**Background**
Builders of pressure vessels, mill housings and press frames need to turn heavy weldments so that each seam can be welded flat. At present they roll them with a crane, which is slow and risky. They need a heavy welding positioner: a floor-standing machine with a powered table that tilts and turns.

**Goals**
- Carry 54,400 kg (120,000 lb), its centre of gravity on the turning axis and 305 mm (12 in) from the table, at any tilt. With the table upright, turn the same weight 305 mm off centre.
- Tilt from level to 45° past vertical in under 4 minutes.
- Turn endlessly at any tilt, adjustable from 0.01 to at least 0.25 rpm.
- Hold the load if power fails, and never restart by itself.

**Constraints**
- Table 3,048 mm square, with 48 mm T-slots to DIN 650, for the users' fixtures. Level work face no higher than 2.8 m. Clear passage through the centre of at least 430 mm.
- The standing part of the machine, without the table, within 4.5 m wide and 4.6 m long. The loaded machine must not tip before it is anchored. The floor has 1 1/4 in anchors.
- The empty machine is set down in one lift by a 30 t crane.
- Supply 460 V, three phases, 60 A. Return current from two 500 A welders must be led round the bearings.
- Indoor fabrication shop: dust, spatter, grinding grit.
- Four machines a year, at a works cost below US$240,000 each.
- The maker is a heavy plate fabricator. Its cutting table takes 3,000 x 1,500 mm. Its machine tools mill up to 750 mm long and turn up to 350 mm diameter by 500 mm.

**Design reasoning**

**What 54 tonnes at arm's length asks**

The payload weighs 534 kN. Upright and 305 mm off centre, it asks 534 x 0.305 = 163 kN m of the turn axis. For tilting, the distance from tilt axis to table face adds to the load's own 305 mm, so that distance matters most.

**Decisions**

1. **Cradle at the nose of a chassis.** The table turns in a cradle that hangs between two trunnions, ahead of a plate chassis on two long feet. Columns beside the table would have to stand outside its 4.28 m corner sweep, where the 4.5 m width limit leaves 0.11 m for each. The chassis front is undercut at 45°, parallel to the table at full tilt.

2. **Face 305 mm from the tilt axis.** Tilt torque is 533.7 x 0.6096 = 325 kN m. Each 100 mm less would save 53 kN m, but the table, gear web and gear rim already leave only 14 mm above the cradle.

3. **Tilt axis at 2,304.4 mm.** The table's corners reach 2,163.6 mm from this axis, which leaves 141 mm to the floor, and 133 mm under load, where a foot needs 120 mm. Posts 120 mm shorter would leave 21 mm, and a foot under a corner would be crushed. The level face is then at 2,609 mm. The 2.8 m limit would allow a higher axis, but welders climb to this face, so I raise it no further than a foot asks. The cabinet stays down, with the main switch at 1.97 m, as its handle may stand no higher than 2 m, and the post lugs end at 1,060 mm to clear it. Guard rails and a mobile stair, interlocked with both drives, must keep welders from falling.

4. **Two toothed sectors, one at each end of the cradle.** At 960 mm pitch radius, 325 kN m is 339 kN of tooth force. One sector would take all of it: 339,000/(152.4 x 16) = 139 MPa before the tooth's form factor, and it would twist the cradle. With two, a torque tube joins the pinions. The near pinion still takes an estimated 62%, or 210 kN and 86 MPa. The far share, 17.5 kN m, puts 25 MPa into the 168 x 25 mm tube.

5. **One tooth form and one worm case for both axes.** The turn pinion sees 163/0.96 = 170 kN, much like each tilt pinion. So all three meshes are module 16, 17 to 120 teeth, on 1,104 mm centres. The cost limit decides this: at four machines a year, one set of drawings and fixtures serves both drives.

6. **Gear rims from segments.** A one-piece gear 1.95 m across would have to be cut outside at each order. Segments of six teeth fit the mill: 20 round the bull gear and ten on each sector. Each sits on a land ground after welding, with two M20 bolts and four 25 mm dowels.

7. **Worm drive with a brake on each motor.** Each axis has a 15 hp gearmotor (61 N m at 1,750 rpm), a 48:1 worm stage and the spur stage. An all-helical train would waste less, but needs more stages for the same ratio. I assume 45% efficiency.

| | Tilt | Turn |
|---|---|---|
| Gearbox | 40:1 | 28:1 |
| Overall | 13,553:1 | 9,487:1 |
| Torque given / asked, kN m | 372 / 325 | 190 / 163 |
| Speed, rpm | 0.129 | 0.253 |
| Load at brake without friction, N m | 24 | 17 |
| Brake, N m | 100 | 32 |

 A worm may creep under vibration, so the brakes are sized as if it didn't lock. With an 18:1 gearbox the turn brake would have to hold 27 N m with its 32, which is too little in hand; 28:1 leaves it 163,000/9,487 = 17 N m. The turn motor runs on a vector drive, up to 2,400 rpm, where 15 hp still give 44.5 N m; the tilt motor runs on reversing contactors.

8. **A hollow spindle in two tapered roller bearings.** A slewing ring would hang the whole upright load on one circle of bolts; the deep cradle lets two bearings take it as a couple. The spindle is 559 mm with a 483 mm bore. With the bearing middles 400 mm apart, the upright load puts about 1.36 MN on the upper one. A bolted washer and shims set the preload, since a locknut of this size is beyond the lathe.

9. **Trunnion pins in bronze bushes.** Speed is 0.13 rpm, so plain bushes suffice. The near pin carries up to about 610 kN: half the weight, an off-centre share and the tooth force. At 163 mm from the hub's face that is 223 MPa in the hollow 170 mm section, so the pins are 42CrMo4. The square corner at the shoulder there raises this; its fillet and the pin's fatigue have to be worked out before release. Their 90 mm bore carries the cables.

10. **A cradle 430 mm deep.** About 665 kN at the middle of a 3,165 mm span gives 526 kN m. Across the bearing hole, plates and walls alone have 2.9 million mm³, hence 180 MPa in S355.

11. **Long box feet.** Upright and loaded, the common centre of gravity lies about 0.12 m ahead of the tilt axis, over the front pads. With the load also 305 mm off to one side, the foot there bends with 439 kN x 1.57 m = 689 kN m, or 184 MPa at the front post. The chassis is pinned to its posts; each rear pin holds down an estimated 307 kN, 54 MPa in shear, and its lug bears 307,000/(2 x 90 x 19) = 90 MPa of tear-out.

12. **Lifting eyes on both sides of the centre of gravity.** The empty machine balances about 1 m behind the tilt axis. Two small eyes at 650 mm and two large ones at 1,498 mm straddle that point. Each small eye is sized for 133 kN, a little over half the machine: 133,000/(2 x 50 x 38.1) = 35 MPa of tear-out shear.

13. **Current and cables.** Two sprung copper shoes press on the spindle's washer. Glass-epoxy plates and sleeves part the shoes and their screws from the steel arms, and each cable lug, in a shrink sleeve, passes its arm in a notch 6 mm deep; without them the bearings would take a share of the current. Two 120 mm² leads run from them through the near trunnion to sockets in the rear wall, and a bond of the same size bridges the trunnions. Turn-drive cables pass through the far trunnion, where they can twist. A NEMA 12 cabinet hangs on the far side. Either stop button, a final limit switch or a wrong phase order drops the main contactor, and only a hand reset restores it.

**Making, at four a year**

- Chassis, feet, cradle and table: S355 plate, flats and box section, cut or sawn and welded. Plates above 3,000 x 1,500 mm are butt-welded from several.
- Table: face and back from eight octants each, welded face down on a levelled bed. Half a millimetre is then ground off on its own spindle, as it can't be planed here.
- Bearing seats and spindle ends: cut rings, milled or routed, then ground after welding and stress relief.
- Rim segments and pinions: 42CrMo4, milled, teeth induction-hardened.
- Pins, bushes, caps and sleeves: turned. Pinion shafts are longer than the lathe takes and are ground from bar.
- Covers, guards and hoods: laser-cut mild steel, bent or rolled where needed.
- Plates and sleeves of the shoes: glass epoxy, milled and turned.
- Bought: gearmotors, brakes, worm sets, gear couplings, bearings, seals, switchgear, cabinet, pendant.

**Assembly and service**

1. Weld the base. Weld the chassis, with two more large eyes at its rear, set it on the posts, pin the lugs to it and weld them on. Cut off the two rear eyes.
2. Press in the trunnion bushes. Lower in the tilt case and pinion stand on shims that set backlash.
3. Build the cradle with its rims and turn drive, crane it into mesh and shrink in the pins.
4. Fit and time the torque tube, then weld the fixed stops.
5. Lower in the table with its spindle and set the preload.
6. Fit shoes, switches, cables and covers; fill with oil, grease, and test under load.

With the table upright, the tilt drive is open from above. Top covers and a rear hatch open the cable space behind it. Worn rim segments change one at a time.

**Check against the brief**

Safe access to the level face is missed: how guard rails and a mobile stair stand clear of the table's 4.28 m corner sweep, and how their switches stop both drives, has still to be worked out. The model below has neither them nor deeper T-slots, and its release waits for the rails and stair, the gear covers, the check of the trunnion pins, the costing and the buyer's word on the slots.

- Payload, tilting: 372 against 325 kN m on the assumed efficiency; to be tested. From standstill, at perhaps 34%, the motor must give 325,000/(13,553 x 0.34) = 71 N m, above its rated 61, and the one worm wheel carries 325/7.06/0.96 = 48 kN m; their makers must confirm both.
- Payload, turning: at top speed 44.5 x 9,487 x 0.45 = 190 against 163 kN m, a margin of 17%. From standstill and near 0.01 rpm the efficiency may fall to 34%. An 18:1 gearbox would then give 126 kN m and need the drive's overload for longer than it lasts; 28:1 gives 61 x 9,487 x 0.34 = 197 kN m. To be tested.
- Tilt range and time: met, 135° in 174 s.
- Endless turning at any tilt: met unloaded, with 141 mm to the floor; under load the estimated 133 mm is to be tested.
- Speed: 2,400/9,487 = 0.253 rpm at the top, met if the motor's maker confirms 2,400 rpm, which he must. 0.01 rpm means 95 rpm at a motor without an encoder; to be tested.
- Holding at power loss: met, even without friction, with 24 N m on the tilt brake's 100 and 17 on the turn brake's 32. No restart: met by the hand reset.
- Table: met, 3,048 mm square. Slots: missed in depth, 76 mm where DIN 650 asks at least 84, though DIN 508 nuts fit. Will that do for the buyer, as deeper ones need a face 0.8 t heavier? Face height: met, 2,609 mm. Passage: met, 483 mm.
- Standing part: met, 3,975 x 4,085 mm over eyes, cabinet handle and hatch handles.
- Tipping: met. About the front pads' edge, 302 kN m holds against 176. Anchors: met, 35 mm holes at toes and heels.
- Lift: not shown yet. An estimated 25 to 27 t leaves at least 3 t for spreader beam and slings, of which deeper slots would take 0.8 t; machine and tackle are to be weighed.
- Supply: 42 A for both motors together and about 1 A for the controls; whether the 60 A fuses ride through the tilt motor's direct start is to be tested. 
- Welding return: the shoes are insulated from the cradle. 500 A in about 10 m of 120 mm² lead drop 500 x 10 x 0.0175/120 = 0.73 V, which drives less than 1 mA through the bearings even if dirt brings the insulation down to 1,000 ohms; to be tested.
- Dust, spatter and grit: cabinet to NEMA 12, roller bearings sealed, but trunnion bushes and gear teeth are only greased; to be tested in use. Covers to keep spatter off the teeth and hands out of the meshes aren't in the model yet and must be added.
- Maker's machines: not shown for grinding the 737 mm bores, 559 mm journals, 1.81 m lands, 3,048 mm table face and 739 mm shafts, as the brief names no grinder; a rig or a contractor has to be found.
- Cost: not costed. The shared drive, milled segments and bought gearmotors serve it, but material, bought parts and hours must be priced against the US$240,000 before release.

Known weak spots: an off-centre load at a slanting tilt can ask 364 kN m, almost all the drive gives, before the cradle's own imbalance. The operating manual must have the offset turned parallel to the tilt axis before tilting, which brings this back to 325. The pins' shrink fit opens on one side at rated load, so a dog-point screw keeps each from creeping out. The large eyes lie behind the centre of gravity and must never lift the whole machine alone. Four of them would invite it, so the rear two, which serve only to lift the bare chassis, are cut off once it stands on its posts.

design.py (build123d, millimetres) builds the pieces and their assembly, and ends with product, the parts list, where each made piece names the folder of its shop programs. Its other words: bodies: what moves as one, the first standing still; joins: how the copies of a body hold; joints: a tree, each at 0 in the pose drawn; stops: copies that meet at the end of a range; couples: gears, screws, belts and cables; followers: pushed along until they touch; springs: their two ends; cables: drawn only; order: each copy with the way it comes from, and how far; show: about six seconds of the product at work; carries: the load of its use; yearly: how many are made in a year; spec: the ratings, loads, sizes and flows of such a product; turn: leaves its place by turning; drives: what moves each axis; tools: tool points with their payload. Part 1 of 4:

FILE: design.py
"""Two-axis welding positioner for 120,000 lb: a square table turns in a cradle that tilts at the nose of a plate chassis."""

from itertools import pairwise
from math import asin, atan, atan2, cos, degrees, hypot, pi, radians, sin, sqrt, tan

from build123d import *


IN = 25.4
T3, T5, T6, T8, T10, T13, T19, T25, T32, T38, T51, T76, T102, T152 = 3.04, 4.76, 6.35, 7.94, 9.53, 12.7, 19.05, 25.4, 31.75, 38.1, 50.8, 76.2, 101.6, 152.4  # stock plate
PITCH = {3: 0.5, 5: 0.8, 6: 1, 8: 1.25, 10: 1.5, 12: 1.75, 16: 2, 20: 2.5, 24: 3, 42: 4.5}  # ISO 261 coarse threads
CLEAR = {3: 3.2, 5: 5.5, 6: 6.6, 8: 9, 10: 11, 12: 13.5, 16: 17.5, 20: 22, 24: 25}  # ISO 273 clearance holes
SINK = {10: 22.4, 16: 33.6}  # ISO 10642 heads
HEX = {6: (10, 4), 8: (13, 5.3), 10: (16, 6.4), 12: (18, 7.5), 16: (24, 10), 20: (30, 12.5), 24: (36, 15), 42: (65, 26)}  # ISO 4017 heads
LEAD_IN = 1  # chamfer on turned edges
BORE_LEAD, SEAL_LEAD = 1.5, 3  # milled chamfers that lead a bearing's ring and a seal's lip on
SKIM = 0.5  # ground off a plate's face; the grinder takes no more
HOLD_D = 9  # holes by which a ring is screwed to the router's or mill's table
DOWEL_D, DOWEL_L = 20, 70  # ISO 2338
SHIM = T3  # each is a pack of foils, chosen to set its bearings or its mesh, and drawn as one sheet
NEAR, FAR = SIDES = (1, -1)

POST_RISE = 120  # leaves room for a foot under the table's corners
AXIS_Z = 86 * IN + POST_RISE
TABLE_FACE = 12 * IN  # from the tilt axis
TILT_RANGE, TILT, TURN = 135, 87, 2

# Base
BASE_X, FOOT_W, FOOT_TOP, FLOOR_Z = 69 * IN, 9 * IN, 18.5 * IN, 25 * IN + POST_RISE
FOOT_X, FOOT_GAP = BASE_X - FOOT_W / 2, FOOT_W - 2 * T32
TOE_Y, TOE_Z, KNEE_Y, HEEL_Y = -260, 140, 385, 3560
FOOT_SEAM = 2450  # butt weld, the cutting table is 3000 long
CHIN_Y = 1394  # where the undercut front meets the posts
POSTS = ((CHIN_Y, 1855), (3050, HEEL_Y))
POST_BAR_W = 4 * IN
PAD_W, PAD_L, PAD_YS = 305, 420, (-70, 1550, 3470)
ANCHOR_D, ANCHOR_X, ANCHOR_Y = 35, 42, 140  # for 1 1/4 in anchor bolts
CROSS_W, CROSS_H, CROSS_YS = 9 * IN, 17 * IN, (1515, 3440)
LUG_W, LUG_TOP, LUG_PLAY, LUG_HOLE_D = 510, 1060, 0.5, 86  # the lugs are pinned to the chassis as it stands on the posts, and welded on then; they end below the cabinet
POST_PIN_YS, POST_PIN_Z, POST_PIN_D, POST_HOLE_D, POST_PIN_L, POST_HEAD_D, POST_HEAD_T = (1745, 3305), 927, 85, 87, 90, 150, 10  # at rated load each rear pin holds down 307 kN
KEEPER_R = 60  # the screw through a pin's head
COTTER_D, COTTER_L, COTTER_GAP = 12, 120, 3
COTTER_AT = T25 + LUG_PLAY + T19 + COTTER_GAP + COTTER_D / 2

# Chassis
SIDE_X = BASE_X - T19 - LUG_PLAY
INNER_X = SIDE_X - T25
BOSS_D, BOSS_WALL, BUSH_D = 293, 52, 200
TOP_Z, REAR_Y, DECK_Z = AXIS_Z + BOSS_D / 2, 3745, FLOOR_Z + T19
SIDE_SEAM = 2250  # the side is butt-welded from three plates
STRIP_W = 2 * INNER_X / 3  # floor and rear are butt-welded from three strips
FLANGE_W = 9.5 * IN
CHEEK_X = INNER_X - FLANGE_W
SLOPE_OFF, SLOPE_END = (AXIS_Z - FLOOR_Z - CHIN_Y) / sqrt(2), (AXIS_Z - FLOOR_Z + CHIN_Y) / sqrt(2)  # the 45 degree front, across and along from the tilt axis
FLANGE_START = sqrt((BOSS_D / 2) ** 2 - (SLOPE_OFF - T25) ** 2)
CAP_Y = sqrt((BOSS_D / 2) ** 2 - (BOSS_D / 2 - T19) ** 2)
FRONT_START, DECK_Y = 1030, CHIN_Y + T25 / sqrt(2)
JACK_X, JACK_Y, JACK_W, JACK_H, JACK_LAND = 1530, 1240, 130, T51, 5
EYES = ((1498, 2350, 29),)  # y, z, lean
EYE_W, EYE_H, EYE_R, EYE_HOLE = 250, 160, 100, (130, 72)
# The machine is lifted by the small eyes and the pair behind them, which lie either side of its centre of gravity: table level, under a spreader beam.
# Two more large eyes at the rear help to lift the bare chassis; they are cut off once it stands on its posts, and are left out here. The data plate gives the slinging and the centre of gravity
SMALL_EYE, SMALL_EYE_W, SMALL_EYE_H, SMALL_EYE_R, SMALL_EYE_HOLE = (650, 2350, 0), 180, 125, 75, (80, 60)  # upright, in line with its sling
SMALL_EYE_LOAD = 133000  # N, half the machine; each takes a 17 t shackle and is as thick as the large eyes
HAND_HOLE, HAND_HOLE_D, HAND_COVER_D, HAND_PCD = (1160, 2095), 200, 300, 255
PLUG = (815, 1466)
DATA_PLATE, DATA_W, DATA_H, DATA_T, DATA_EDGE = (2520, 1763), 430, 110, 1.52, 15
GUARD_R, GUARD_L, GUARD_DEPTH, GUARD_FALL = 143, 1300, 110, 26
GUARD_TABS = ((270, -1), (1200, -1), (270, 1), (850, 1))  # along the guard, and on which edge
TAB_W, TAB_L, TAB_HOLE = 40, 44, 25
CABLE_HOLE_D, BUSH_BORE, BUSH_FLANGE = 90, 78, 4  # cable ways
COVER_W, COVER_SCREW_YS, COVER_EDGE = 2 * SIDE_X / 3, (2150, 2900, 3600), T25 / 2  # top covers; their screws and handles lie outside the level table's sweep
HANDLE_D, HANDLE_W, HANDLE_H, HANDLE_BEND, HANDLE_YS, HATCH_HANDLE_X = 10, 130, 55, 15, (2400, 2920), 300  # welded into holes
TIE, LOW_TIE_Z, RAIL_W, RAIL_H = 8 * IN, 1600, 4 * IN, T38
HATCH_W, HATCH_H, HATCH_Z, HATCH_LAP = 760, 900, 1670, 50
PEG_D, PEG_L, PEG_X = 12, 60, 200  # the hatch, 20 kg, hangs on two pegs when its screws are out
VENT_L, VENT_W, VENT_STEP, VENTS = 400, 10, 30, 8
SOCKET_X, SOCKET_Z, SOCKET_D, SOCKET_SCREW = 120, 900, 36, 32  # work lead sockets

# Spur gears: module 16, 20 degrees, the same mesh three times
MODULE, PRESSURE, GEAR_TEETH, PINION_TEETH, PINION_SHIFT = 16, 20, 120, 17, 0.5
GEAR_THINNING, PINION_THINNING, ROOT_R, PINION_ROOT_R = 0.6, 0.3, 8.7, 8.2
CENTRES, MESH_FALL = 1104, 29  # the tilt pinions lie behind and below the tilt axis
SEGMENTS, SEGMENT_GAP = 20, 0.5  # rims of segments that fit the mill's vise, the hob ends at module 6
WEB_R, REBATE_R, REBATE, REBATE_CORNER = 902, 905, 64, 0.06 * IN  # a segment's rebate clears the web's cut edge
RIM_IN, LAND_R, RIM_FLANGE = 826, 822, T152 - REBATE  # its flange lies on a ground land behind the web
RIM_BOLT_R, RIM_BOLT_ANGLES, RIM_COUNTERBORE = 866, (-1.4, 1.4), (33, 36)
RIM_DOWEL_D, RIM_DOWEL_ANGLES = 25.01, (6.5, 4, -4, -6.5)  # m6; the dowels of one segment bear the stalled motor
DOWEL_TIGHT, DOWEL_SLIP = 24.97, 25.03  # its holes in the web and in the segment
PULLER_R, PULLER_TOOTH = 97, 4  # two M16 holes in each pinion
SPUR_RATIO = GEAR_TEETH / PINION_TEETH
SHAFT_Y, SHAFT_Z = CENTRES * cos(radians(MESH_FALL)), AXIS_Z - CENTRES * sin(radians(MESH_FALL))

# Table, in the cradle's frame: z along the spindle, the tilt axis at 0
TABLE = 60 * IN  # half the side; face and back are welded from eight octants
CORE_TOP = TABLE_FACE + SKIM - T38
CORE_Z = CORE_TOP - T76
TABLE_BACK = CORE_Z - T13
SLEEVE_D, TABLE_CORNER = 20 * IN, 32  # the corners then clear the floor by 141, and by 133 at rated load
SLOT_W, CHANNEL_W, CHANNEL_FLOOR = 48, 80, T38  # DIN 650 T-slot 48: the floor strips leave the channel 38 deep
SLOT_START, SLOT_END, DIAGONAL_END = 357, 1460, 2040
EDGE_SLOT_X, EDGE_SLOT = 1438, (130, 1215)
RIM_INSET = 5
RIM_X = TABLE - RIM_INSET - T38
EDGE_RIB_X = EDGE_SLOT_X - CHANNEL_W / 2 - T25
RIB_Y = (CHANNEL_W + T25) / 2  # a rib's middle from its slot
HUB_FLAT, HUB_NOTCH = 480, 335
GATE_L, GATE_BACK, GATE_EAR, GATE_PLAY, STRIP_END_L = 85, 67.5, 35, 2, 45  # nuts go in from behind near each slot's end, and a flush plug closes the floor
CENTRE_GATE, DIAGONAL_GATE, EDGE_GATE = [end - GATE_BACK for end in (SLOT_END, DIAGONAL_END, EDGE_SLOT[1])]
GATE_SCREW, BACK_CORNER = (GATE_L + GATE_EAR) / 2, 75
HUB_BOLT_R, PAD_BOLT_R, BOLT_SPREAD, TABLE_PAD_L = 415, 760, 50, 200
CLAMP_R, CLAMP_ANGLE, CLAMP_L = 1710, -45, 140  # the clamp bolt in the lower slot
T_NUT_W, T_NUT_H, T_NUT_FOOT = 75, 60, 30  # DIN 508 M42

# Spindle and bull gear
SPINDLE_D, SPINDLE_BORE, SPINDLE_PCD, SPINDLE_BOLTS = 558.8, 483, 521, 12
SPINDLE_TUBE_D, NECK_D, NECK_SEAT = 547, 565, 78  # the tube is relieved between two ground journals
MAIN_OD, MAIN_W, MAIN_SPLIT = 736.6, 76.2, (705, 670)  # tapered roller bearing EE542220 / 542290
MAIN_TIGHT, MAIN_SLIDE = 0.08, 0.02  # the cups and the upper cone are tight; the lower cone slides, to take the preload
COLLAR_D, MAIN_SEAL_OD, MAIN_SEAL_W, SEAL_GAP, SEAL_SEAT = 660, 740, 22, 3, T25
SEAT_D, SHOULDER_D, HOUSING_D, HOUSING_WALL = 860, 705, 30 * IN, 38
RING_T = T76 - SKIM  # collar, nose and washer
WEB_Z = TABLE_BACK - T76
RIM_Z = WEB_Z + SKIM - RIM_FLANGE
UPPER_Z, LOWER_Z = WEB_Z - RING_T, -450  # back faces of the two cones
WEB_HOLE_D, WEB_HOLE_R = 230, 595
FIT_UP, ROOT_GAP = 0.2, 2  # on the diameter of pieces that are dressed and welded into a cut hole; beside a torch-cut face

# Cradle
SECTOR_X = 1318  # inner face of a sector: a doubler, and outside it the web
SECTOR_RIM_X = SECTOR_X + T51 + SKIM - RIM_FLANGE
DOUBLER_R, DOUBLER_FOOT, HUB_SPIGOT_D = 820, ((660, -320), (520, -460)), 240
HUMP = ((460, 0), (445, 60), (340, 100), (150, 150))
SECTOR_HOLES = (((720, -340), 38), ((-720, -340), 38), ((320, -350), 50), ((390, -615), 22), ((-670, -80), 22))
BEAM_DEPTH = 430
PIN_D, PIN_SEAT_D, PIN_BORE, PIN_END, PIN_PLAY, SHRINK = 180, 170, 90, 1760, 0.3, 0.09
BUSH_L, BUSH_SEAT, BUSH_FLANGE_D, BUSH_FLANGE_T, END_FLOAT = 112, 116, 260, 12, 0.5  # the inner flanges are faced to suit the welded frame
BOSS_X = SECTOR_X + T102 + END_FLOAT + BUSH_FLANGE_T
PIN_X = SECTOR_X - T51
SET_SCREW_ANGLE, SET_SCREW_L, NIPPLE_TAP = 40, 70, 12
DOG_D, DOG_L, DOG_HOLE_D, DOG_HOLE_DEPTH = 14.8, 10, 15, 12  # ISO 4028; the set screw's point stands in the pin and keeps it from creeping out
NOTCH_W, NOTCH_L, LEAD_HOLE_X, MOTOR_HOLE = 120, 270, 800, (-850, -205)  # cable ways
STOP_R, STOP_W, STOP_SPAN, STOP_FALL, OVERTRAVEL = 785, 56, 7.5, 27.5, 0.5  # blocks on the sectors meet blocks on the tilt case and stand half a degree past each limit
STOP_ANGLES = (STOP_SPAN + OVERTRAVEL - STOP_FALL, -STOP_FALL - STOP_SPAN - OVERTRAVEL - TILT_RANGE)

# Worm case, in its own frame: z along the wheel's shaft toward the pinion, x along the worm, the base toward -y
WORM_MODULE, WHEEL_TEETH, WORM_D, WORM_L, WHEEL_W = 14, 48, 168, 264, 100
WORM_Y = -(WORM_MODULE * WHEEL_TEETH + WORM_D) / 2
CASE_R, CASE_IN, CASE_FOOT, END_TOP, HOOD_END, HOOD_BEND = 365, 5 * IN, -565, -240, -275, 8
CASE_Z, BASE_Y = CASE_IN + T51, CASE_FOOT - T38
BEARING_BOSS_D, BEARING_BOSS_Z = 340, CASE_IN - T13
CAP_Z, WORM_CAP_Z = BEARING_BOSS_Z + T76 + SHIM, CASE_R + SHIM
BASE_END, BASE_SHIM_L = 475, 200  # the shims under a base set its pinion's backlash
BASE_BOLTS = [(s * 425, z) for s in SIDES for z in (-135, -70, 70, 135)]
BASE_DOWELS = [(s * 450, 102) for s in SIDES]
HOOD_SCREW, LEG_SCREWS, END_SCREW = 100, (70, -150), -257
OIL_PORTS = ((0, -60, 20), (90, -60, 80), (180, 100, -100))  # facet of the hood, across it, z: breather and sight glass, whichever lies higher, and drain
OIL_BOSS_D, OIL_BOSS_T, OIL_THREAD = 50, 16, (24, 1.5, 14)
SHAFT_D, WHEEL_SEAT_D, SHAFT_OVER, CUP_TIGHT = 140, 140.5, 0.05, 0.06  # p6; P7
SHAFT_BEARING_OD, SHAFT_BEARING_W, SHAFT_SPLIT = 250, 71.75, (222, 190)  # tapered roller bearing 32228
CAP_T, CAP_SPIGOT, CAP_PCD, CAP_SCREWS = 20, 10, 296, 8
SLEEVE_OD, SHAFT_SEAL_OD, SHAFT_SEAL_W = 160, 190, 15  # DIN 3760
SLEEVE_Z = CAP_Z - CAP_SPIGOT
HUB_Z, PINION_Z = SLEEVE_Z - SHAFT_BEARING_W, 226  # the gears' rims pass the caps by 12
WORM_JOURNAL, WORM_BEARING_OD, WORM_BEARING_W, WORM_SPLIT = 95, 200, 49.5, (170, 130)  # tapered roller bearing 31319
WORM_CAP_D, WORM_SPIGOT, WORM_PCD, WORM_BOLTS = 280, 8, 240, 6
WORM_NECK, WORM_STUB, WORM_SEAL_OD, WORM_SEAL_W = 80, 70, 110, 10
WORM_RELIEF_D, WORM_RELIEF = 150, 2  # the caps bear on the cups only
WORM_SHOULDER = WORM_CAP_Z - WORM_SPIGOT - WORM_BEARING_W
KEY_W, KEY_H, KEY_SEAT, KEY_L, WHEEL_KEY_L, COUPLING_KEY_L = 36, 20, 12, 140, 200, 125  # DIN 6885
KEYWAY_REACH, KEYWAY_R = SHAFT_D / 2 - KEY_SEAT + KEY_H + 0.4, 0.5
KEY_ANGLES = (0, 180)  # each worm wheel and pinion has two keys, fitted to bear together
WORM_KEY_W, WORM_KEY_H, WORM_KEY_SEAT, WORM_KEY_L = 20, 12, 7.5, 200  # DIN 6885
COUPLING_HUB_L, COUPLING_L, COUPLING_D, COUPLING_FLANGE, COUPLING_PCD, COUPLING_SCREWS = 135, 138.4, 346, 28.4, 12 * IN, 10  # AGMA gear coupling, size 4 1/2
TUBE_D, TUBE_WALL, TUBE_INSET = 168, 25, 10
STUB_END = PINION_Z + COUPLING_HUB_L
STAND_TUBE_D, STAND_TUBE_WALL, SPACER_D, SPACER_WALL = 305, 20, 177, 18
CASE_X = SECTOR_RIM_X - PINION_Z  # the tilt case's middle
PEDESTAL_Y, PEDESTAL_X = SHAFT_Y - BASE_Y + SHIM, CASE_X - CASE_Z
TURN_CASE_Z, BEAM_Y = RIM_Z - PINION_Z, CENTRES + BASE_Y - SHIM
PEDESTAL_HOLE, BULKHEAD_HOLE = (1600, 1820), (615, 1322)
CHASSIS_BOND, CRADLE_BOND = (1350, 2070), 1010  # lugs of the cable that bridges the trunnions

# Gearmotor, hung on the worm's stub and held by a torque arm, in the worm case's frame
REDUCER_X, REDUCER_W, REDUCER_R, REDUCER_HUB, REDUCER_NOSE, REDUCER_WHEEL = -630, 240, 170, 136, 330, 130
REDUCER_PCD, REDUCER_END_T = 220, 18
TILT_REDUCTION, TURN_REDUCTION = 40, 28
TORQUE_EYE, TORQUE_ARM_R, TORQUE_EYE_R = (340, CASE_Z + T51 / 2), 135, 45
TORQUE_BUSH_D, TORQUE_BUSH_L, TORQUE_PIN_D, TORQUE_PIN_SEAT, TORQUE_POST = 56, 40, 25, 30, (230, 477)
TORQUE_PIN_HOLE = 24.97  # only its press fit keeps the pin in the post
MOTOR_L, MOTOR_STUB = 425, 28
MOTOR_GLAND, MOTOR_RPM, MOTOR_TORQUE = (-80, 195, 110), 1750, 61
TILT_BRAKE_L, TILT_BRAKE_R, TURN_BRAKE_L, TURN_BRAKE_R = 100, 100, 55, 57
TILT_BRAKE_SCREWS_R, TURN_BRAKE_SCREWS_R = 114, 66

# Ground shoes, in the cradle's frame
ARM, ARM_X, ARM_PIVOT, ARM_SPRING, ARM_END, SHOE_POST_H = 40, 400, -275, 240, 30, 53
ARM_H = ARM - 1  # it swings free on the shoulder of its pivot screw
ARM_Z = -BEAM_DEPTH - SHOE_POST_H - 0.1 - ARM / 2
SHOE_L, SHOE_SCREW, SHOE_LUG_X, PIVOT_D, LUG_T, LUG_L = 100, 32, 358, 16, 5, 65
INSULATION, SHOE_SLEEVE_D, SHOE_SLEEVE_HEAD, LUG_NOTCH = 5, 15, (25, 3), (40, 6)  # keep the welding current out of the arms; each lug, in a shrink sleeve, passes its arm in the notch
SPRING_OD, SPRING_WIRE, SPRING_COILS, SPRING_FREE, SPRING_L, SPRING_POST_H = 30, 4, 7, 67, 55, 95

# Limit switches: the working pair in the far guard, the final pair in the near guard
CAM_LOW, CAM_HIGH, CAM_PCD, SWITCH_SPREAD, SWITCH_TIP = 100, 106, 135, 18, 102
CAM_RAMP, CAM_SPAN, CAM_SLOTS, CAM_SET = 6, 70, (15, 50), 2  # degrees; each cam can be set so far either way
CAM_LEAD = 3  # a switch opens 1.7 mm in, so many degrees short of the ramp's top
COAST, FINAL_LAG = 0.2, 0.25  # degrees; the working switches open so far before each end, which the cradle coasts to, and the final ones so far past it
SWITCH_START, SWITCH_L, SWITCH_W, SWITCH_H, SWITCH_TRAVEL = 135, 100, 42, 50, 6
SWITCH_SCREWS = ((SWITCH_START + 45, 15), (SWITCH_START + 90, -15))
SWITCH_AXIS = PIN_END + T8 / 2 - SIDE_X

# Cabinet on the far side, in its own frame: x toward the front, y up, z outward
CABINET, CABINET_W, CABINET_H, CABINET_D, CABINET_T = (2900, 1600), 36 * IN, 42 * IN, 12 * IN, 2
CABINET_BOLTS = [(a * 435, b * 500) for a in SIDES for b in SIDES]
DOOR_SCREWS = [(a * 445, b * 380) for a in SIDES for b in SIDES]
HINGE, HINGE_Y, HINGE_PIN_D, HINGE_PIN_L = (-CABINET_W / 2 - 16, CABINET_D - 4), 440, 8, 80
STOP_BUTTON, STOP_BUTTON_D, STOP_BUTTON_L, OPERATOR_SCREW = (-300, 120), 22, 45, 28
CABINET_HOLE, INLET, PENDANT_GLAND = (250, -440), (-250, 150), (380, 150)
FILTERS, FILTER_Z = (-150, 260), 185  # y of the fan in the front wall and of the outlet in the rear wall
FILTER_W, FILTER_HOLE, FILTER_T, FILTER_NUT, FAN_L, LOUVRE = 204, 176, 3, 9, 90, 8
FILTER_SCREWS = [(a * 94, b * 94) for a in SIDES for b in SIDES]
EARTH_STUD, STUD_L, CHASSIS_EARTH = (-380, -440), 20, (100, -442)
PANEL, PANEL_Y, PANEL_Z = 830, 80, 20
PANEL_SCREWS = [(a * 395, PANEL_Y + b * 395) for a in SIDES for b in SIDES]
GEAR_Z, GEAR_EAR, GEAR_EAR_T = PANEL_Z + T6, 10, 3
SWITCHGEAR = {  # x, y, width, height, depth
    "Disconnect switch": (-300, 370, 120, 130, 110),
    "Fuse block": (-150, 370, 130, 130, 80),
    "Main contactor": (-10, 370, 90, 130, 110),
    "Turn drive": (220, 250, 220, 400, 200),
    "Braking resistor": (370, 230, 50, 360, 60),
    "Tilt contactors": (-270, 130, 190, 130, 110),
    "Overload relay": (-110, 130, 80, 130, 100),
    "Brake contactor": (-10, 130, 60, 130, 80),
    "Phase relay": (60, 130, 45, 110, 90),
    "Safety relay": (180, -120, 45, 110, 115),
    "Control transformer": (-280, -100, 150, 130, 130),
    "Power supply": (-140, -100, 70, 130, 110),
    "Terminal strip": (0, -280, 700, 60, 50),
}
BOARD, BOARD_W, BOARD_H, BOARD_T, BOARD_EDGE, STANDOFF_L, STANDOFF_D = (60, -100), 150, 90, 1.6, 5, 12, 4.2
BOARD_HOLES = [(a * (BOARD_W / 2 - BOARD_EDGE), b * (BOARD_H / 2 - BOARD_EDGE)) for a in (1, 0, -1) for b in SIDES]
BOARD_Z = PANEL_Z + STANDOFF_L
BOARD_PLUGS = {"supply": (-35, -39), "inputs": (35, -39), "tilt": (-35, 39), "turn": (35, 39)}
HOLSTERS = ((2330, 1140), (1850, 1900))  # y, z: for the pendant, for its cable
HOLSTER_W, HOLSTER_BACK, HOLSTER_GAP, HOLSTER_LIP, HOLSTER_BEND = 110, 160, 80, 60, 4
POCKET_W, POCKET_D, POCKET_H = 114, 88.5, 190  # round the pendant's holster, and below its buttons
PENDANT_W, PENDANT_H, PENDANT_D, COIL_R, COILS = 90, 400, 70, 300, 4

BOTTOM = (Align.CENTER, Align.CENTER, Align.MIN)
TOP = (Align.CENTER, Align.CENTER, Align.MAX)
ALONG_Y = (Align.CENTER, Align.MIN, Align.MIN)


def polar(radius, angle, centre=(0, 0)):
    return centre[0] + radius * cos(radians(angle)), centre[1] + radius * sin(radians(angle))


def circle_of(diameter, count, start=0, centre=(0, 0)):
    return [polar(diameter / 2, start + 360 * k / count, centre) for k in range(count)]


def swung(point, angle, centre=(0, 0)):
    return polar(hypot(*point), degrees(atan2(point[1], point[0])) + angle, centre)


def in_guard(along, across=0):
    """y and z of a point of the side guard."""
    return swung((along, across), -GUARD_FALL, (0, AXIS_Z))


def on_slope(along, depth=0):
    """y and z of a point on or behind the undercut front."""
    return swung((along, depth - SLOPE_OFF), -45, (0, AXIS_Z))


def on_cabinet(x, y):
    return CABINET[0] - x, CABINET[1] + y


def ears(name):
    """The two screws of a piece of switchgear, from its middle."""
    _, _, w, h, _ = SWITCHGEAR[name]
    return [(s * (w / 2 - GEAR_EAR), s * (h / 2 + GEAR_EAR)) for s in SIDES]


# Hole patterns
GUARD_SCREWS = [in_guard(along, edge * (GUARD_R + TAB_HOLE)) for along, edge in GUARD_TABS]
HAND_SCREWS = circle_of(HAND_PCD, 4, 45)
DATA_SCREWS = [(a * (DATA_W / 2 - DATA_EDGE), b * (DATA_H / 2 - DATA_EDGE)) for a in SIDES for b in SIDES]
HATCH_SCREWS = [(a * (HATCH_W + HATCH_LAP) / 2, b * (HATCH_H + HATCH_LAP) / 2) for a in SIDES for b in (1, 0, -1)]
PEGS = [(s * PEG_X, (HATCH_H + HATCH_LAP) / 2) for s in SIDES]
SWITCH_ANGLES = [-GUARD_FALL + s * SWITCH_SPREAD for s in SIDES]
CAM_ANGLES = (SWITCH_ANGLES[0] + CAM_LEAD, SWITCH_ANGLES[1] - TILT_RANGE - CAM_LEAD)  # of the ramps' tops, with the table level
CAM_SCREWS = [polar(CAM_PCD / 2, 180 - angle - s * slot) for s, angle in zip(SIDES, CAM_ANGLES) for slot in CAM_SLOTS]
OCTANTS = [22.5 + 45 * k for k in range(8)]
HUB_BOLTS = [swung((HUB_BOLT_R, s * BOLT_SPREAD), a) for a in OCTANTS for s in SIDES]
PAD_BOLTS = [swung((PAD_BOLT_R, s * BOLT_SPREAD), a) for a in OCTANTS for s in SIDES]
TABLE_DOWELS = [polar(HUB_BOLT_R, a) for a in OCTANTS[::4]]
SEGMENT_ANGLES = [(k + 0.5) * 360 / SEGMENTS for k in range(SEGMENTS)]
RIM_BOLTS, RIM_DOWELS = [[polar(RIM_BOLT_R, a) for a in angles] for angles in (RIM_BOLT_ANGLES, RIM_DOWEL_ANGLES)]
SPINDLE_HOLDS, COLLAR_HOLDS, SEAT_HOLDS = circle_of(SPINDLE_PCD, 4, 45), circle_of(610, 4, 45), circle_of(810, 4, 45)
END_HOLDS = [(a * (CASE_IN + T51 / 2), b * 110) for a in SIDES for b in SIDES]
CHEEK_SCREWS = [(angle, s * HOOD_SCREW) for angle in (45, 90, 135) for s in SIDES] + [(90 - 90 * s, s * y) for s in SIDES for y in LEG_SCREWS]
HOOD_SCREWS = [(*at, s * (CASE_IN + T51 / 2)) for at in CHEEK_SCREWS for s in SIDES] + [(90 - 90 * s, s * END_SCREW, 0) for s in SIDES]
REDUCER_BOLTS = circle_of(REDUCER_PCD, 4, 45)


# Features


def holes(points, diameter):
    """Through holes along Z."""
    with Locations(*points):
        Hole(diameter / 2)


def tapped(face, points, size, depth):
    """Blind tapped holes into a face, drilled two pitches deeper than the thread."""
    with Locations(*[face * Pos(*p) for p in points]):
        Hole(size / 2, depth)
        Hole((size - PITCH[size]) / 2, depth + 2 * PITCH[size])


def plate(corners, thickness):
    with BuildSketch() as outline:
        Polygon(*corners, align=None)
    extrude(outline.sketch, thickness)


def turned(profile, mode=Mode.ADD):
    """An outline of (radius, z), revolved about Z."""
    with BuildSketch(Plane.XZ) as outline:
        Polygon(*profile, align=None)
    revolve(outline.sketch, Axis.Z, mode=mode)


def ring(outside, bore, length, lead=0):
    """A ring on z = 0; a ground bore has a lead-in at both mouths."""
    r = bore / 2
    mouths = [(r + lead, length), (r, length - lead), (r, lead), (r + lead, 0)] if lead else [(r, length), (r, 0)]
    turned([(outside / 2, 0), (outside / 2, length), *mouths])


def journal_ring(outside, bore, length, lead):
    """A ring on z = 0 with a lead-in at the foot of its outside."""
    r = outside / 2
    turned([(bore / 2, 0), (r - lead, 0), (r, lead), (r, length), (bore / 2, length)])


def ground_bore(diameter, length):
    r, c = diameter / 2, LEAD_IN
    turned([(0, 0), (r + c, 0), (r, c), (r, length - c), (r + c, length), (0, length)], Mode.SUBTRACT)


def grease_hole(face, depth):
    """M10 x 1 for a nipple, and drilled on to where the grease goes."""
    with Locations(face):
        Hole(10 / 2, NIPPLE_TAP)
        Hole(9 / 2, depth)


def box_section(width, height, wall, length):
    with BuildSketch() as outline:
        RectangleRounded(width, height, 2 * wall)
        RectangleRounded(width - 2 * wall, height - 2 * wall, wall, mode=Mode.SUBTRACT)
    extrude(outline.sketch, length)


def keyway(width, reach, angle=0):
    """Through a hub, at this angle from its +X side."""
    with Locations(Rot(0, 0, angle) * Pos(reach / 2, 0)):
        Box(reach, width, 1000, mode=Mode.SUBTRACT)


def key_seat(floor, middle, length, width, angle=0):
    """Into a shaft along Z, at this angle from its +X side."""
    with BuildSketch(Rot(0, 0, angle) * Location(Plane.YZ.offset(floor))) as outline:
        with Locations((0, middle)):
            SlotOverall(length, width, rotation=90)
    extrude(outline.sketch, width, mode=Mode.SUBTRACT)


def flank(module, teeth, shift, thinning, root):
    """The +Y flank of a tooth gap on the X axis: the centre of its round root, and five points of the involute from there to just past the tip."""
    angle, pitch = radians(PRESSURE), module * teeth / 2
    base = pitch * cos(angle)
    half = (pi * module / 2 - 2 * shift * module * tan(angle) + thinning) / 2 / pitch - tan(angle) + angle
    over_pin = (3 * (root / base - half)) ** (1 / 3)
    for _ in range(8):
        over_pin -= (tan(over_pin) - over_pin - root / base + half) / tan(over_pin) ** 2
    low, high = tan(over_pin) - root / base, sqrt(((pitch + module * (1.1 + shift)) / base) ** 2 - 1)
    rolls = [low + (high - low) * k / 4 for k in range(5)]
    return base / cos(over_pin), [polar(base * hypot(1, t), degrees(half + t - atan(t))) for t in rolls]


def tooth_gap(module, teeth, shift, thinning, root):
    centre, upper = flank(module, teeth, shift, thinning, root)
    lower = [(x, -y) for x, y in upper]
    with BuildSketch() as gap:
        with BuildLine():
            ThreePointArc(lower[0], (centre - root, 0), upper[0])
            for points in (upper, lower):
                ThreePointArc(*points[:3])
                ThreePointArc(*points[2:])
            Polyline(upper[4], (upper[4][0] + module, 0), lower[4])
        make_face()
    return gap.sketch


# Base


def make_foot_plate_front():
    (front, back), _ = POSTS
    with BuildPart() as part:
        plate([(TOE_Y, T25), (FOOT_SEAM, T25), (FOOT_SEAM, FOOT_TOP), (back, FOOT_TOP), (back, FLOOR_Z), (front, FLOOR_Z), (front, FOOT_TOP), (KNEE_Y, FOOT_TOP), (TOE_Y, TOE_Z)], T32)
    return part.part


def make_foot_plate_rear():
    _, (front, back) = POSTS
    with BuildPart() as part:
        plate([(FOOT_SEAM, T25), (back, T25), (back, FLOOR_Z), (front, FLOOR_Z), (front, FOOT_TOP), (FOOT_SEAM, FOOT_TOP)], T32)
    return part.part


def make_foot_sole():
    with BuildPart() as part:
        Box(FOOT_GAP, HEEL_Y - TOE_Y, T25, align=ALONG_Y)
        holes([(s * ANCHOR_X, PAD_YS[0] - ANCHOR_Y - TOE_Y) for s in SIDES], ANCHOR_D)
    return part.part


def make_foot_top_front():
    with BuildPart() as part:
        Box(FOOT_GAP, POSTS[0][0] - KNEE_Y, T25, align=ALONG_Y)
    return part.part


def make_foot_top_rear():
    with BuildPart() as part:
        Box(FOOT_GAP, POSTS[1][0] - POSTS[0][1], T25, align=ALONG_Y)
    return part.part


def make_post_wall():
    with BuildPart() as part:
        Box(FOOT_GAP, T25, FLOOR_Z - 2 * T25, align=ALONG_Y)
    return part.part


def make_post_bar():
    with BuildPart() as part:
        Box(POST_BAR_W, T19, FLOOR_Z - FOOT_TOP, align=ALONG_Y)
    return part.part


def make_floor_pad():
    with BuildPart() as part:
        Box(PAD_W, PAD_L, T25, align=BOTTOM)
        holes([(s * ANCHOR_X, -ANCHOR_Y) for s in SIDES], ANCHOR_D)
    return part.part


def make_cross_member():
    with BuildPart() as part:
        box_section(CROSS_W, CROSS_H, T13, 2 * (BASE_X - FOOT_W))
    return part.part


def make_post_lug():
    with BuildPart() as part:
        Box(LUG_W, LUG_TOP - FLOOR_Z, T19, align=ALONG_Y)
        holes([(0, POST_PIN_Z - FLOOR_Z)], LUG_HOLE_D)
    return part.part


def make_post_pin():
    r, head, c = POST_PIN_D / 2, POST_HEAD_D / 2, LEAD_IN
    with BuildPart() as part:
        turned([(0, -POST_HEAD_T), (head - c, -POST_HEAD_T), (head, c - POST_HEAD_T), (head, 0), (r, 0), (r, POST_PIN_L - 4 * c), (r - 4 * c, POST_PIN_L), (0, POST_PIN_L)])
        with Locations((0, 0, COTTER_AT)):
            Cylinder(COTTER_D / 2, 2 * POST_PIN_D, rotation=(90, 0, 0), mode=Mode.SUBTRACT)
        holes([(0, KEEPER_R)], CLEAR[10])
    return part.part


# Chassis; plates that stand in the side are drawn in y and z

TOP_EDGE = Location((0, TOP_Z, T25 / 2), (-90, 0, 0))


def nose_plate(s):
    plate([(CAP_Y, AXIS_Z), on_slope(0), (CHIN_Y, FLOOR_Z), (CHIN_Y, TOP_Z), (CAP_Y, TOP_Z)], T25)
    holes([(0, AXIS_Z)], BOSS_D)
    holes([in_guard(GUARD_L)], CABLE_HOLE_D)
    holes([HAND_HOLE], HAND_HOLE_D)
    holes(circle_of(HAND_PCD, 4, 45, HAND_HOLE), 10)
    holes(GUARD_SCREWS, 12)
    holes([PLUG], 24)
    holes([swung((x, s * y), a, (0, AXIS_Z)) for a in SWITCH_ANGLES for x, y in SWITCH_SCREWS], 6)


def make_side_nose_near():
    with BuildPart() as part:
        nose_plate(NEAR)
    return part.part


def make_side_nose_far():
    with BuildPart() as part:
        nose_plate(FAR)
    return part.part


def side_plate(front, back, pin):
    plate([(front, FLOOR_Z), (back, FLOOR_Z), (back, TOP_Z), (front, TOP_Z)], T25)
    holes([(pin, POST_PIN_Z)], POST_HOLE_D)
    holes([(pin, POST_PIN_Z + KEEPER_R)], 10)
    tapped(TOP_EDGE, [(y, 0) for y in COVER_SCREW_YS if front < y < back], 10, 20)


def make_side_middle():
    with BuildPart() as part:
        side_plate(CHIN_Y, SIDE_SEAM, POST_PIN_YS[0])
    return part.part


def make_side_rear_near():
    with BuildPart() as part:
        side_plate(SIDE_SEAM, REAR_Y, POST_PIN_YS[1])
        tapped(Pos(*DATA_PLATE, T25), DATA_SCREWS, 5, 12)
    return part.part


def make_side_rear_far():
    with BuildPart() as part:
        side_plate(SIDE_SEAM, REAR_Y, POST_PIN_YS[1])
        holes([on_cabinet(*CABINET_HOLE)], CABLE_HOLE_D)
        holes([on_cabinet(*p) for p in CABINET_BOLTS], 12)
        holes([on_cabinet(*CHASSIS_EARTH)], 8)
    return part.part


def make_trunnion_boss():
    length, seat, c = SIDE_X - BOSS_X, (BUSH_D - SHRINK) / 2, LEAD_IN
    half = [(BOSS_D / 2, 0), (seat + c, 0), (seat, c), (seat, BUSH_SEAT), (BOSS_D / 2 - BOSS_WALL, BUSH_SEAT)]
    with BuildPart() as part:
        turned(half + [(r, length - z) for r, z in half[::-1]])
        grease_hole(Location((0, BOSS_D / 2, length / 2), (-90, 0, 0)), BOSS_D / 2)
    return part.part


def make_frame_flange():
    with BuildPart() as part:
        Box(FLANGE_W, SLOPE_END - FLANGE_START, T25, align=ALONG_Y)
    return part.part


def make_frame_cap():
    with BuildPart() as part:
        Box(FLANGE_W, PEDESTAL_Y - CAP_Y, T19, align=ALONG_Y)
    return part.part


def make_frame_cheek():
    toe = sum(on_slope(0, T25)) - DECK_Z
    with BuildPart() as part:
        plate([(CAP_Y, AXIS_Z), on_slope(0, T25), (toe, DECK_Z), (PEDESTAL_Y, DECK_Z), (PEDESTAL_Y, TOP_Z - T19), (CAP_Y, TOP_Z - T19)], T25)
        holes([(0, AXIS_Z)], BOSS_D)
    return part.part


def make_jack_pad():
    with BuildPart() as part:
        plate([(0, 0), (0, -JACK_H), (JACK_H + JACK_LAND, -JACK_H), (JACK_LAND, 0)], JACK_W)
    return part.part


def make_front_plate():
    with BuildPart() as part:
        Box(2 * CHEEK_X, SLOPE_END - FRONT_START, T19, align=ALONG_Y)
    return part.part


def make_floor_plate():
    with BuildPart() as part:
        Box(STRIP_W, REAR_Y - DECK_Y, T19, align=ALONG_Y)
    return part.part


def make_rear_plate():
    with BuildPart() as part:
        Box(STRIP_W, TOP_Z - DECK_Z, T19, align=ALONG_Y)
    return part.part


def make_hatch_frame():
    with BuildPart() as part:
        with BuildSketch():
            Rectangle(STRIP_W, TOP_Z - DECK_Z, align=ALONG_Y[:2])
            with Locations((0, HATCH_Z - DECK_Z)):
                RectangleRounded(HATCH_W, HATCH_H, HATCH_LAP, mode=Mode.SUBTRACT)
        extrude(amount=T19)
        holes([(x, HATCH_Z - DECK_Z + y) for x, y in HATCH_SCREWS], 10)
        holes([(x, HATCH_Z - DECK_Z + y) for x, y in PEGS], PEG_D)
        holes([(s * SOCKET_X, SOCKET_Z - DECK_Z) for s in SIDES], SOCKET_D + 1)
        holes([(s * SOCKET_X + k * SOCKET_SCREW, SOCKET_Z - DECK_Z) for s in SIDES for k in SIDES], 6)
    return part.part


def make_hatch():
    with BuildPart() as part:
        with BuildSketch():
            RectangleRounded(HATCH_W + 2 * HATCH_LAP, HATCH_H + 2 * HATCH_LAP, HATCH_LAP / 2)
            with Locations((0, HATCH_H / 3), (0, -HATCH_H / 3)), GridLocations(0, VENT_STEP, 1, VENTS):
                SlotOverall(VENT_L, VENT_W, mode=Mode.SUBTRACT)
        extrude(amount=T3)
        holes(HATCH_SCREWS, CLEAR[10])
        holes(PEGS, CLEAR[PEG_D])
        holes([(a * HATCH_HANDLE_X, b * HANDLE_W / 2) for a in SIDES for b in SIDES], HANDLE_D + FIT_UP)
    return part.part


def make_handle():
    with BuildPart() as part:
        with BuildLine(Plane.XZ) as path:
            FilletPolyline((-HANDLE_W / 2, 0), (-HANDLE_W / 2, HANDLE_H), (HANDLE_W / 2, HANDLE_H), (HANDLE_W / 2, 0), radius=HANDLE_BEND)
        with BuildSketch():
            with Locations((-HANDLE_W / 2, 0)):
                Circle(HANDLE_D / 2)
        sweep(path=path.line)
    return part.part


def make_pedestal():
    """Drawn in x and z, with x = 0 at its worm case or pinion stand."""
    with BuildPart() as part:
        plate([(-CASE_Z, DECK_Z), (INNER_X - CASE_X, DECK_Z), (INNER_X - CASE_X, TOP_Z), (-CASE_Z, TOP_Z)], T38)
        holes([(z, SHAFT_Z + x) for x, z in BASE_BOLTS], 24)
        holes([(z, SHAFT_Z + x) for x, z in BASE_DOWELS], DOWEL_D)
        holes([(PEDESTAL_HOLE[0] - CASE_X, PEDESTAL_HOLE[1])], CABLE_HOLE_D)
        holes([(CHASSIS_BOND[0] - CASE_X, CHASSIS_BOND[1])], 12)
    return part.part


def make_bulkhead():
    with BuildPart() as part:
        plate([(0, DECK_Z), (PEDESTAL_X, DECK_Z), (PEDESTAL_X, TOP_Z), (0, TOP_Z)], T6)
        holes([BULKHEAD_HOLE], CABLE_HOLE_D)
    return part.part


def make_cross_tie():
    with BuildPart() as part:
        box_section(TIE, TIE, T13, 2 * INNER_X)
    return part.part


def make_roof_rail():
    start = PEDESTAL_Y + T38 + TIE
    with BuildPart() as part:
        Box(RAIL_W, RAIL_H, REAR_Y - T19 - start, align=BOTTOM)
        tapped(Location((0, RAIL_H / 2, REAR_Y - T19), (-90, 0, 0)), [(s * COVER_EDGE, y) for s in SIDES for y in COVER_SCREW_YS], 10, 20)
    return part.part


def make_top_cover():
    with BuildPart() as part:
        Box(COVER_W - 1, REAR_Y - PEDESTAL_Y, T5, align=ALONG_Y)
        holes([(s * (COVER_W / 2 - COVER_EDGE), y - PEDESTAL_Y) for s in SIDES for y in COVER_SCREW_YS], CLEAR[10])
        holes([(s * HANDLE_W / 2, y - PEDESTAL_Y) for s in SIDES for y in HANDLE_YS], HANDLE_D + FIT_UP)
    return part.part


def lifting_eye(width, height, radius, hole, thickness):
    with BuildSketch() as outline:
        Rectangle(width, height, align=ALONG_Y[:2])
        fillet(outline.vertices().group_by(Axis.Y)[-1], radius)
        with Locations((0, height / 2 - 3)):
            SlotOverall(*hole, mode=Mode.SUBTRACT)
    extrude(outline.sketch, thickness)


def make_lifting_eye():
    with BuildPart() as part:
        lifting_eye(EYE_W, EYE_H, EYE_R, EYE_HOLE, T38)
    return part.part


def make_small_eye():
    with BuildPart() as part:
        lifting_eye(SMALL_EYE_W, SMALL_EYE_H, SMALL_EYE_R, SMALL_EYE_HOLE, T38)
    return part.part


def make_hand_hole_cover():
    with BuildPart() as part:
        Cylinder(HAND_COVER_D / 2, T10, align=BOTTOM)
        with Locations(*[(x, y, T10) for x, y in HAND_SCREWS]):
            CounterSinkHole(CLEAR[10] / 2, SINK[10] / 2, counter_sink_angle=90)
    return part.part


def make_data_plate():
    with BuildPart() as part:
        with BuildSketch():
            RectangleRounded(DATA_W, DATA_H, 5)
        extrude(amount=DATA_T)
        holes(DATA_SCREWS, CLEAR[5])
    return part.part


def make_guard_rim():
    """Half the wall of a guard: one straight and one rolled end."""
    with BuildPart() as part:
        with BuildSketch():
            with Locations((GUARD_L / 2, 0)):
                Circle(GUARD_R)
                Circle(GUARD_R - T5, mode=Mode.SUBTRACT)
            Rectangle(GUARD_L, 2 * GUARD_R, mode=Mode.SUBTRACT)
            with Locations((0, T5 / 2 - GUARD_R)):
                Rectangle(GUARD_L, T5)
        extrude(amount=GUARD_DEPTH)
    return part.part


def make_guard_face():
    with BuildPart() as part:
        with BuildSketch():
            SlotCenterToCenter(GUARD_L, 2 * GUARD_R)
        extrude(amount=T5)
    return part.part


def make_guard_tab():
    with BuildPart() as part:
        with BuildSketch() as outline:
            Rectangle(TAB_W, TAB_L, align=ALONG_Y[:2])
            fillet(outline.vertices().group_by(Axis.Y)[-1], TAB_W / 3)
        extrude(amount=T6)
        holes([(0, TAB_HOLE)], CLEAR[12])
    return part.part


def make_trunnion_bush():
    bore, seat, flange, c = PIN_D / 2, BUSH_D / 2, BUSH_FLANGE_D / 2, LEAD_IN
    with BuildPart() as part:
        turned([(bore + c, -BUSH_FLANGE_T), (flange - c, -BUSH_FLANGE_T), (flange, c - BUSH_FLANGE_T), (flange, 0), (seat, 0), (seat, BUSH_L - c), (seat - c, BUSH_L), (bore + c, BUSH_L), (bore, BUSH_L - c), (bore, c - BUSH_FLANGE_T)])
    return part.part


# Cradle


def make_trunnion_pin():
    """The hole for the set screw's point is drilled through the hub once the pin is in, but stands among the pin's own steps."""
    seat, journal, bore, c = (PIN_SEAT_D + SHRINK) / 2, (PIN_D - PIN_PLAY) / 2, PIN_BORE / 2, LEAD_IN
    shoulder, length = T51 + T102, PIN_END - PIN_X
    with BuildPart() as part:
        turned([(bore + 3 * c, 0), (seat - c, 0), (seat, c), (seat, shoulder), (journal - c, shoulder), (journal, shoulder + c), (journal, length - c), (journal - c, length), (bore + 3 * c, length), (bore, length - 3 * c), (bore, 3 * c)])
        tapped(Pos(0, 0, length), CAM_SCREWS, 8, 20)
        with Locations(Rot(0, 0, SET_SCREW_ANGLE) * Location((seat, 0, T51 / 2), (0, 90, 0))):
            Hole(DOG_HOLE_D / 2, DOG_HOLE_DEPTH)
    return part.part


def make_trunnion_hub():
    with BuildPart() as part:
        turned([(0, 0), (BOSS_D / 2, 0), (BOSS_D / 2, T51), (HUB_SPIGOT_D / 2, T51), (HUB_SPIGOT_D / 2, T152 - LEAD_IN), (HUB_SPIGOT_D / 2 - LEAD_IN, T152), (0, T152)])
        ground_bore(PIN_SEAT_D, T152)
        with Locations(Rot(0, 0, SET_SCREW_ANGLE) * Location((BOSS_D / 2, 0, T51 / 2), (0, 90, 0))):
            Hole(20 / 2, BOSS_D / 2)
    return part.part


def rim_land(angles):
    """On a web's underside, ground true to the bearings after welding, with the holes for the segments at these angles."""
    turned([(LAND_R, 0), (REBATE_R, 0), (REBATE_R, SKIM), (LAND_R, SKIM)], Mode.SUBTRACT)
    tapped(Location((0, 0, SKIM), (180, 0, 0)), [swung(p, -a) for a in angles for p in RIM_BOLTS], 20, 32)
    with Locations(*[(*swung(p, a), SKIM) for a in angles for p in RIM_DOWELS]):
        Hole(DOWEL_TIGHT / 2, DOWEL_L / 2 + 3)


def sector_outline(radius):
    with BuildSketch() as outline:
        Circle(radius)
        Rectangle(2 * radius, radius, align=ALONG_Y[:2], mode=Mode.SUBTRACT)
        Polygon(*HUMP, *[(-y, z) for y, z in HUMP[::-1]], align=None)
        Circle((HUB_SPIGOT_D + FIT_UP) / 2, mode=Mode.SUBTRACT)
    return outline.sketch

def make_sector_web():
    with BuildPart() as part:
        extrude(sector_outline(WEB_R), T51)
        rim_land(SEGMENT_ANGLES[SEGMENTS // 2:])
        holes([swung(RIM_DOWELS[0], SEGMENT_ANGLES[-1]), swung(RIM_DOWELS[-1], SEGMENT_ANGLES[SEGMENTS // 2])], DOWEL_TIGHT)
        for centre, diameter in SECTOR_HOLES:
            holes([centre], diameter)
    return part.part


def make_sector_doubler():
    foot = [(WEB_R, -WEB_R), (WEB_R, DOUBLER_FOOT[0][1]), *DOUBLER_FOOT]
    with BuildPart() as part:
        with BuildSketch():
            add(sector_outline(DOUBLER_R))
            Polygon(*foot, *[(-y, z) for y, z in foot[::-1]], align=None, mode=Mode.SUBTRACT)
        extrude(amount=T51)
        for centre, diameter in SECTOR_HOLES:
            holes([centre], diameter)
    return part.part


def make_stop_block():
    """Drawn about the tilt axis. Welded with full penetration, each pair bears the stalled motor."""
    with BuildPart() as part:
        plate([polar(STOP_R + a * STOP_W / 2, b * STOP_SPAN / 2) for a, b in ((-1, -1), (1, -1), (1, 1), (-1, 1))], T76)
    return part.part


def rim_outline(stock=0):
    """A segment about the gear's centre, on the +X axis, from the middle of one tooth gap to the middle of another."""
    half, teeth, tip = 180 / SEGMENTS, GEAR_TEETH // SEGMENTS, MODULE * (GEAR_TEETH / 2 + 1)
    gap = tooth_gap(MODULE, GEAR_TEETH, 0, GEAR_THINNING - 2 * stock / cos(radians(PRESSURE)), ROOT_R - stock)
    with BuildSketch() as outline:
        Circle(tip + stock)
        Circle(RIM_IN, mode=Mode.SUBTRACT)
        with Locations(((SEGMENT_GAP / 2 - stock) / sin(radians(half)), 0)):
            Polygon((0, 0), polar(2 * tip, -half), polar(2 * tip, half), align=None, mode=Mode.INTERSECT)
        with PolarLocations(0, teeth + 1, -half, 2 * half, endpoint=True):
            add(gap, mode=Mode.SUBTRACT)
    return outline.sketch


def make_rim_segment():
    """The teeth are induction-hardened. On the finished weldment each segment is set to run-out and pitch with a gauge pin and bolted, and the web is drilled and reamed through its dowel holes."""
    with BuildPart() as part:
        extrude(rim_outline(), T152)
        with BuildPart(Plane.XY.offset(RIM_FLANGE), mode=Mode.SUBTRACT) as rebate:
            Cylinder(REBATE_R, REBATE, align=BOTTOM)
            fillet(rebate.edges().sort_by(Axis.Z)[0], REBATE_CORNER)
        with Locations(*[Location((x, y, 0), (180, 0, 0)) for x, y in RIM_BOLTS]):
            CounterBoreHole(CLEAR[20] / 2, RIM_COUNTERBORE[0] / 2, RIM_COUNTERBORE[1])
        holes(RIM_DOWELS, DOWEL_SLIP)
    return part.part


def beam_plate():
    Box(2 * SECTOR_X, 2 * BEAM_Y, T25, align=BOTTOM)
    holes([(0, 0)], SEAT_D + FIT_UP)


def make_beam_top():
    with BuildPart() as part:
        beam_plate()
        with BuildSketch():
            with Locations(*[(s * SECTOR_X, 0) for s in SIDES]):
                RectangleRounded(2 * (T51 + ROOT_GAP), BOSS_D + 2 * ROOT_GAP, ROOT_GAP)
                RectangleRounded(2 * NOTCH_L, NOTCH_W, NOTCH_W / 3)
        extrude(amount=T25, mode=Mode.SUBTRACT)
        holes([(CRADLE_BOND, 0)], 12)
    return part.part


def make_beam_bottom():
    with BuildPart() as part:
        beam_plate()
        holes([(LEAD_HOLE_X, 0)], CABLE_HOLE_D)
    return part.part


def beam_wall():
    """Drawn in x and z."""
    plate([(-SECTOR_X, T25 - BEAM_DEPTH), (SECTOR_X, T25 - BEAM_DEPTH), (SECTOR_X, -T25), (-SECTOR_X, -T25)], T38)


def make_beam_front():
    with BuildPart() as part:
        beam_wall()
    return part.part


def make_beam_rear():
    with BuildPart() as part:
        beam_wall()
        holes([(x, TURN_CASE_Z + z) for x, z in BASE_BOLTS], 24)
        holes([(x, TURN_CASE_Z + z) for x, z in BASE_DOWELS], DOWEL_D)
        holes([MOTOR_HOLE], CABLE_HOLE_D)
    return part.part


SEAT_NIPPLE = Location((SEAT_D / 2, 0, SEAL_SEAT - SEAL_GAP), (0, 90, 0))


def make_bearing_seat():
    """From its mouth on z = 0: the seal's bore, the cup's bore and the cup's shoulder. Grease enters between seal and cup."""
    seal, bore, floor = MAIN_SEAL_OD / 2, (MAIN_OD - MAIN_TIGHT) / 2, SEAL_SEAT + MAIN_W
    with BuildPart() as part:
        turned([(SEAT_D / 2, 0), (SEAT_D / 2, T152), (SHOULDER_D / 2, T152), (SHOULDER_D / 2, floor), (bore, floor), (bore, SEAL_SEAT), (seal, SEAL_SEAT), (seal, BORE_LEAD), (seal + BORE_LEAD, 0)])
        holes(SEAT_HOLDS, HOLD_D)
        grease_hole(SEAT_NIPPLE, (SEAT_D - SHOULDER_D) / 2)
    return part.part


def make_housing_tube():
    with BuildPart() as part:
        ring(HOUSING_D, HOUSING_D - 2 * HOUSING_WALL, UPPER_Z - LOWER_Z - 2 * (T152 - SEAL_SEAT))
    return part.part


# Table


def octant(bore, thickness):
    plate([(0, 0), (TABLE, 0), (TABLE, TABLE)], thickness)
    holes([(0, 0)], bore)


def make_table_face():
    """The table is welded face down on a levelled bed, straightened, and ground on its own spindle, for no machine here can plane it."""
    with BuildPart() as part:
        octant(SLEEVE_D + FIT_UP, T38 - SKIM)
        with BuildSketch():
            RectangleRounded(2 * TABLE, 2 * TABLE, TABLE_CORNER)
        extrude(amount=T38, mode=Mode.INTERSECT)
        with BuildSketch():
            for angle, end in ((0, SLOT_END), (45, DIAGONAL_END)):
                with Locations(polar((SLOT_START + end) / 2, angle)):
                    SlotOverall(end - SLOT_START, SLOT_W, rotation=angle)
            with Locations((EDGE_SLOT_X, sum(EDGE_SLOT) / 2)):
                SlotOverall(EDGE_SLOT[1] - EDGE_SLOT[0], SLOT_W, rotation=90)
        extrude(amount=T38, mode=Mode.SUBTRACT)
    return part.part


def make_table_back():
    with BuildPart() as part:
        octant(SLEEVE_D + FIT_UP, T13)
        with Locations((TABLE, TABLE)):
            Box(BACK_CORNER, 4 * BACK_CORNER, 3 * T13, rotation=(0, 0, 45), mode=Mode.SUBTRACT)
        with Locations(Pos(CENTRE_GATE, 0), Location(polar(DIAGONAL_GATE, 45), 45), Location((EDGE_SLOT_X, EDGE_GATE), 90)):
            Box(GATE_L + 2 * (GATE_EAR + GATE_PLAY), CHANNEL_W, 3 * T13, mode=Mode.SUBTRACT)
        holes(HUB_BOLTS[:2] + PAD_BOLTS[:2] + TABLE_DOWELS[:1], CLEAR[24] + 1)
    return part.part


def make_table_hub():
    with BuildPart() as part:
        with BuildSketch():
            RegularPolygon(HUB_FLAT, 8, major_radius=False, rotation=22.5)
            with PolarLocations(HUB_FLAT, 8):
                SlotOverall(2 * (HUB_FLAT - HUB_NOTCH), CHANNEL_W + 2 * ROOT_GAP, mode=Mode.SUBTRACT)
            Circle(SLEEVE_D / 2 + ROOT_GAP, mode=Mode.SUBTRACT)
        extrude(amount=T76)
        holes(HUB_BOLTS, 24)
        holes(TABLE_DOWELS, DOWEL_D)
    return part.part


def make_centre_sleeve():
    with BuildPart() as part:
        ring(SLEEVE_D, SLEEVE_D - 2 * T13, TABLE_FACE - TABLE_BACK)
    return part.part


def make_centre_rib():
    with BuildPart() as part:
        plate([(HUB_FLAT, -T25 / 2), (RIM_X, -T25 / 2), (RIM_X, T25 / 2), (HUB_FLAT, T25 / 2)], T76)
    return part.part


def make_diagonal_rib():
    end = RIM_X * sqrt(2) - RIB_Y
    with BuildPart() as part:
        plate([(HUB_FLAT, -T25 / 2), (end - T25 / 2, -T25 / 2), (end + T25 / 2, T25 / 2), (HUB_FLAT, T25 / 2)], T76)
    return part.part


def make_edge_rib():
    start, end = RIB_Y + T25 / 2, EDGE_RIB_X - (RIB_Y + T25 / 2) * sqrt(2)
    with BuildPart() as part:
        plate([(0, start), (T25, start), (T25, end + T25), (0, end)], T76)
    return part.part


def make_table_rim():
    with BuildPart() as part:
        Box(T38, 2 * RIM_X - CHANNEL_W * sqrt(2), T76, align=BOTTOM)
    return part.part


def floor_strip(length):
    """Of a T-slot's channel, along -X from the gate's middle."""
    with Locations((-(GATE_L + length) / 2, 0)):
        Box(length, CHANNEL_W, CHANNEL_FLOOR, align=BOTTOM)
    tapped(Rot(180, 0, 0), [(-GATE_SCREW, 0)], 10, 22)


def make_centre_strip():
    with BuildPart() as part:
        floor_strip(CENTRE_GATE - GATE_L / 2 - HUB_NOTCH - CHANNEL_W / 2)
    return part.part


def make_diagonal_strip():
    with BuildPart() as part:
        floor_strip(DIAGONAL_GATE - GATE_L / 2 - HUB_NOTCH - CHANNEL_W / 2)
    return part.part


def make_edge_strip():
    with BuildPart() as part:
        floor_strip(EDGE_GATE - GATE_L / 2 - RIB_Y - T25 / 2)
    return part.part


def make_strip_end():
    with BuildPart() as part:
        floor_strip(STRIP_END_L)
    return part.part
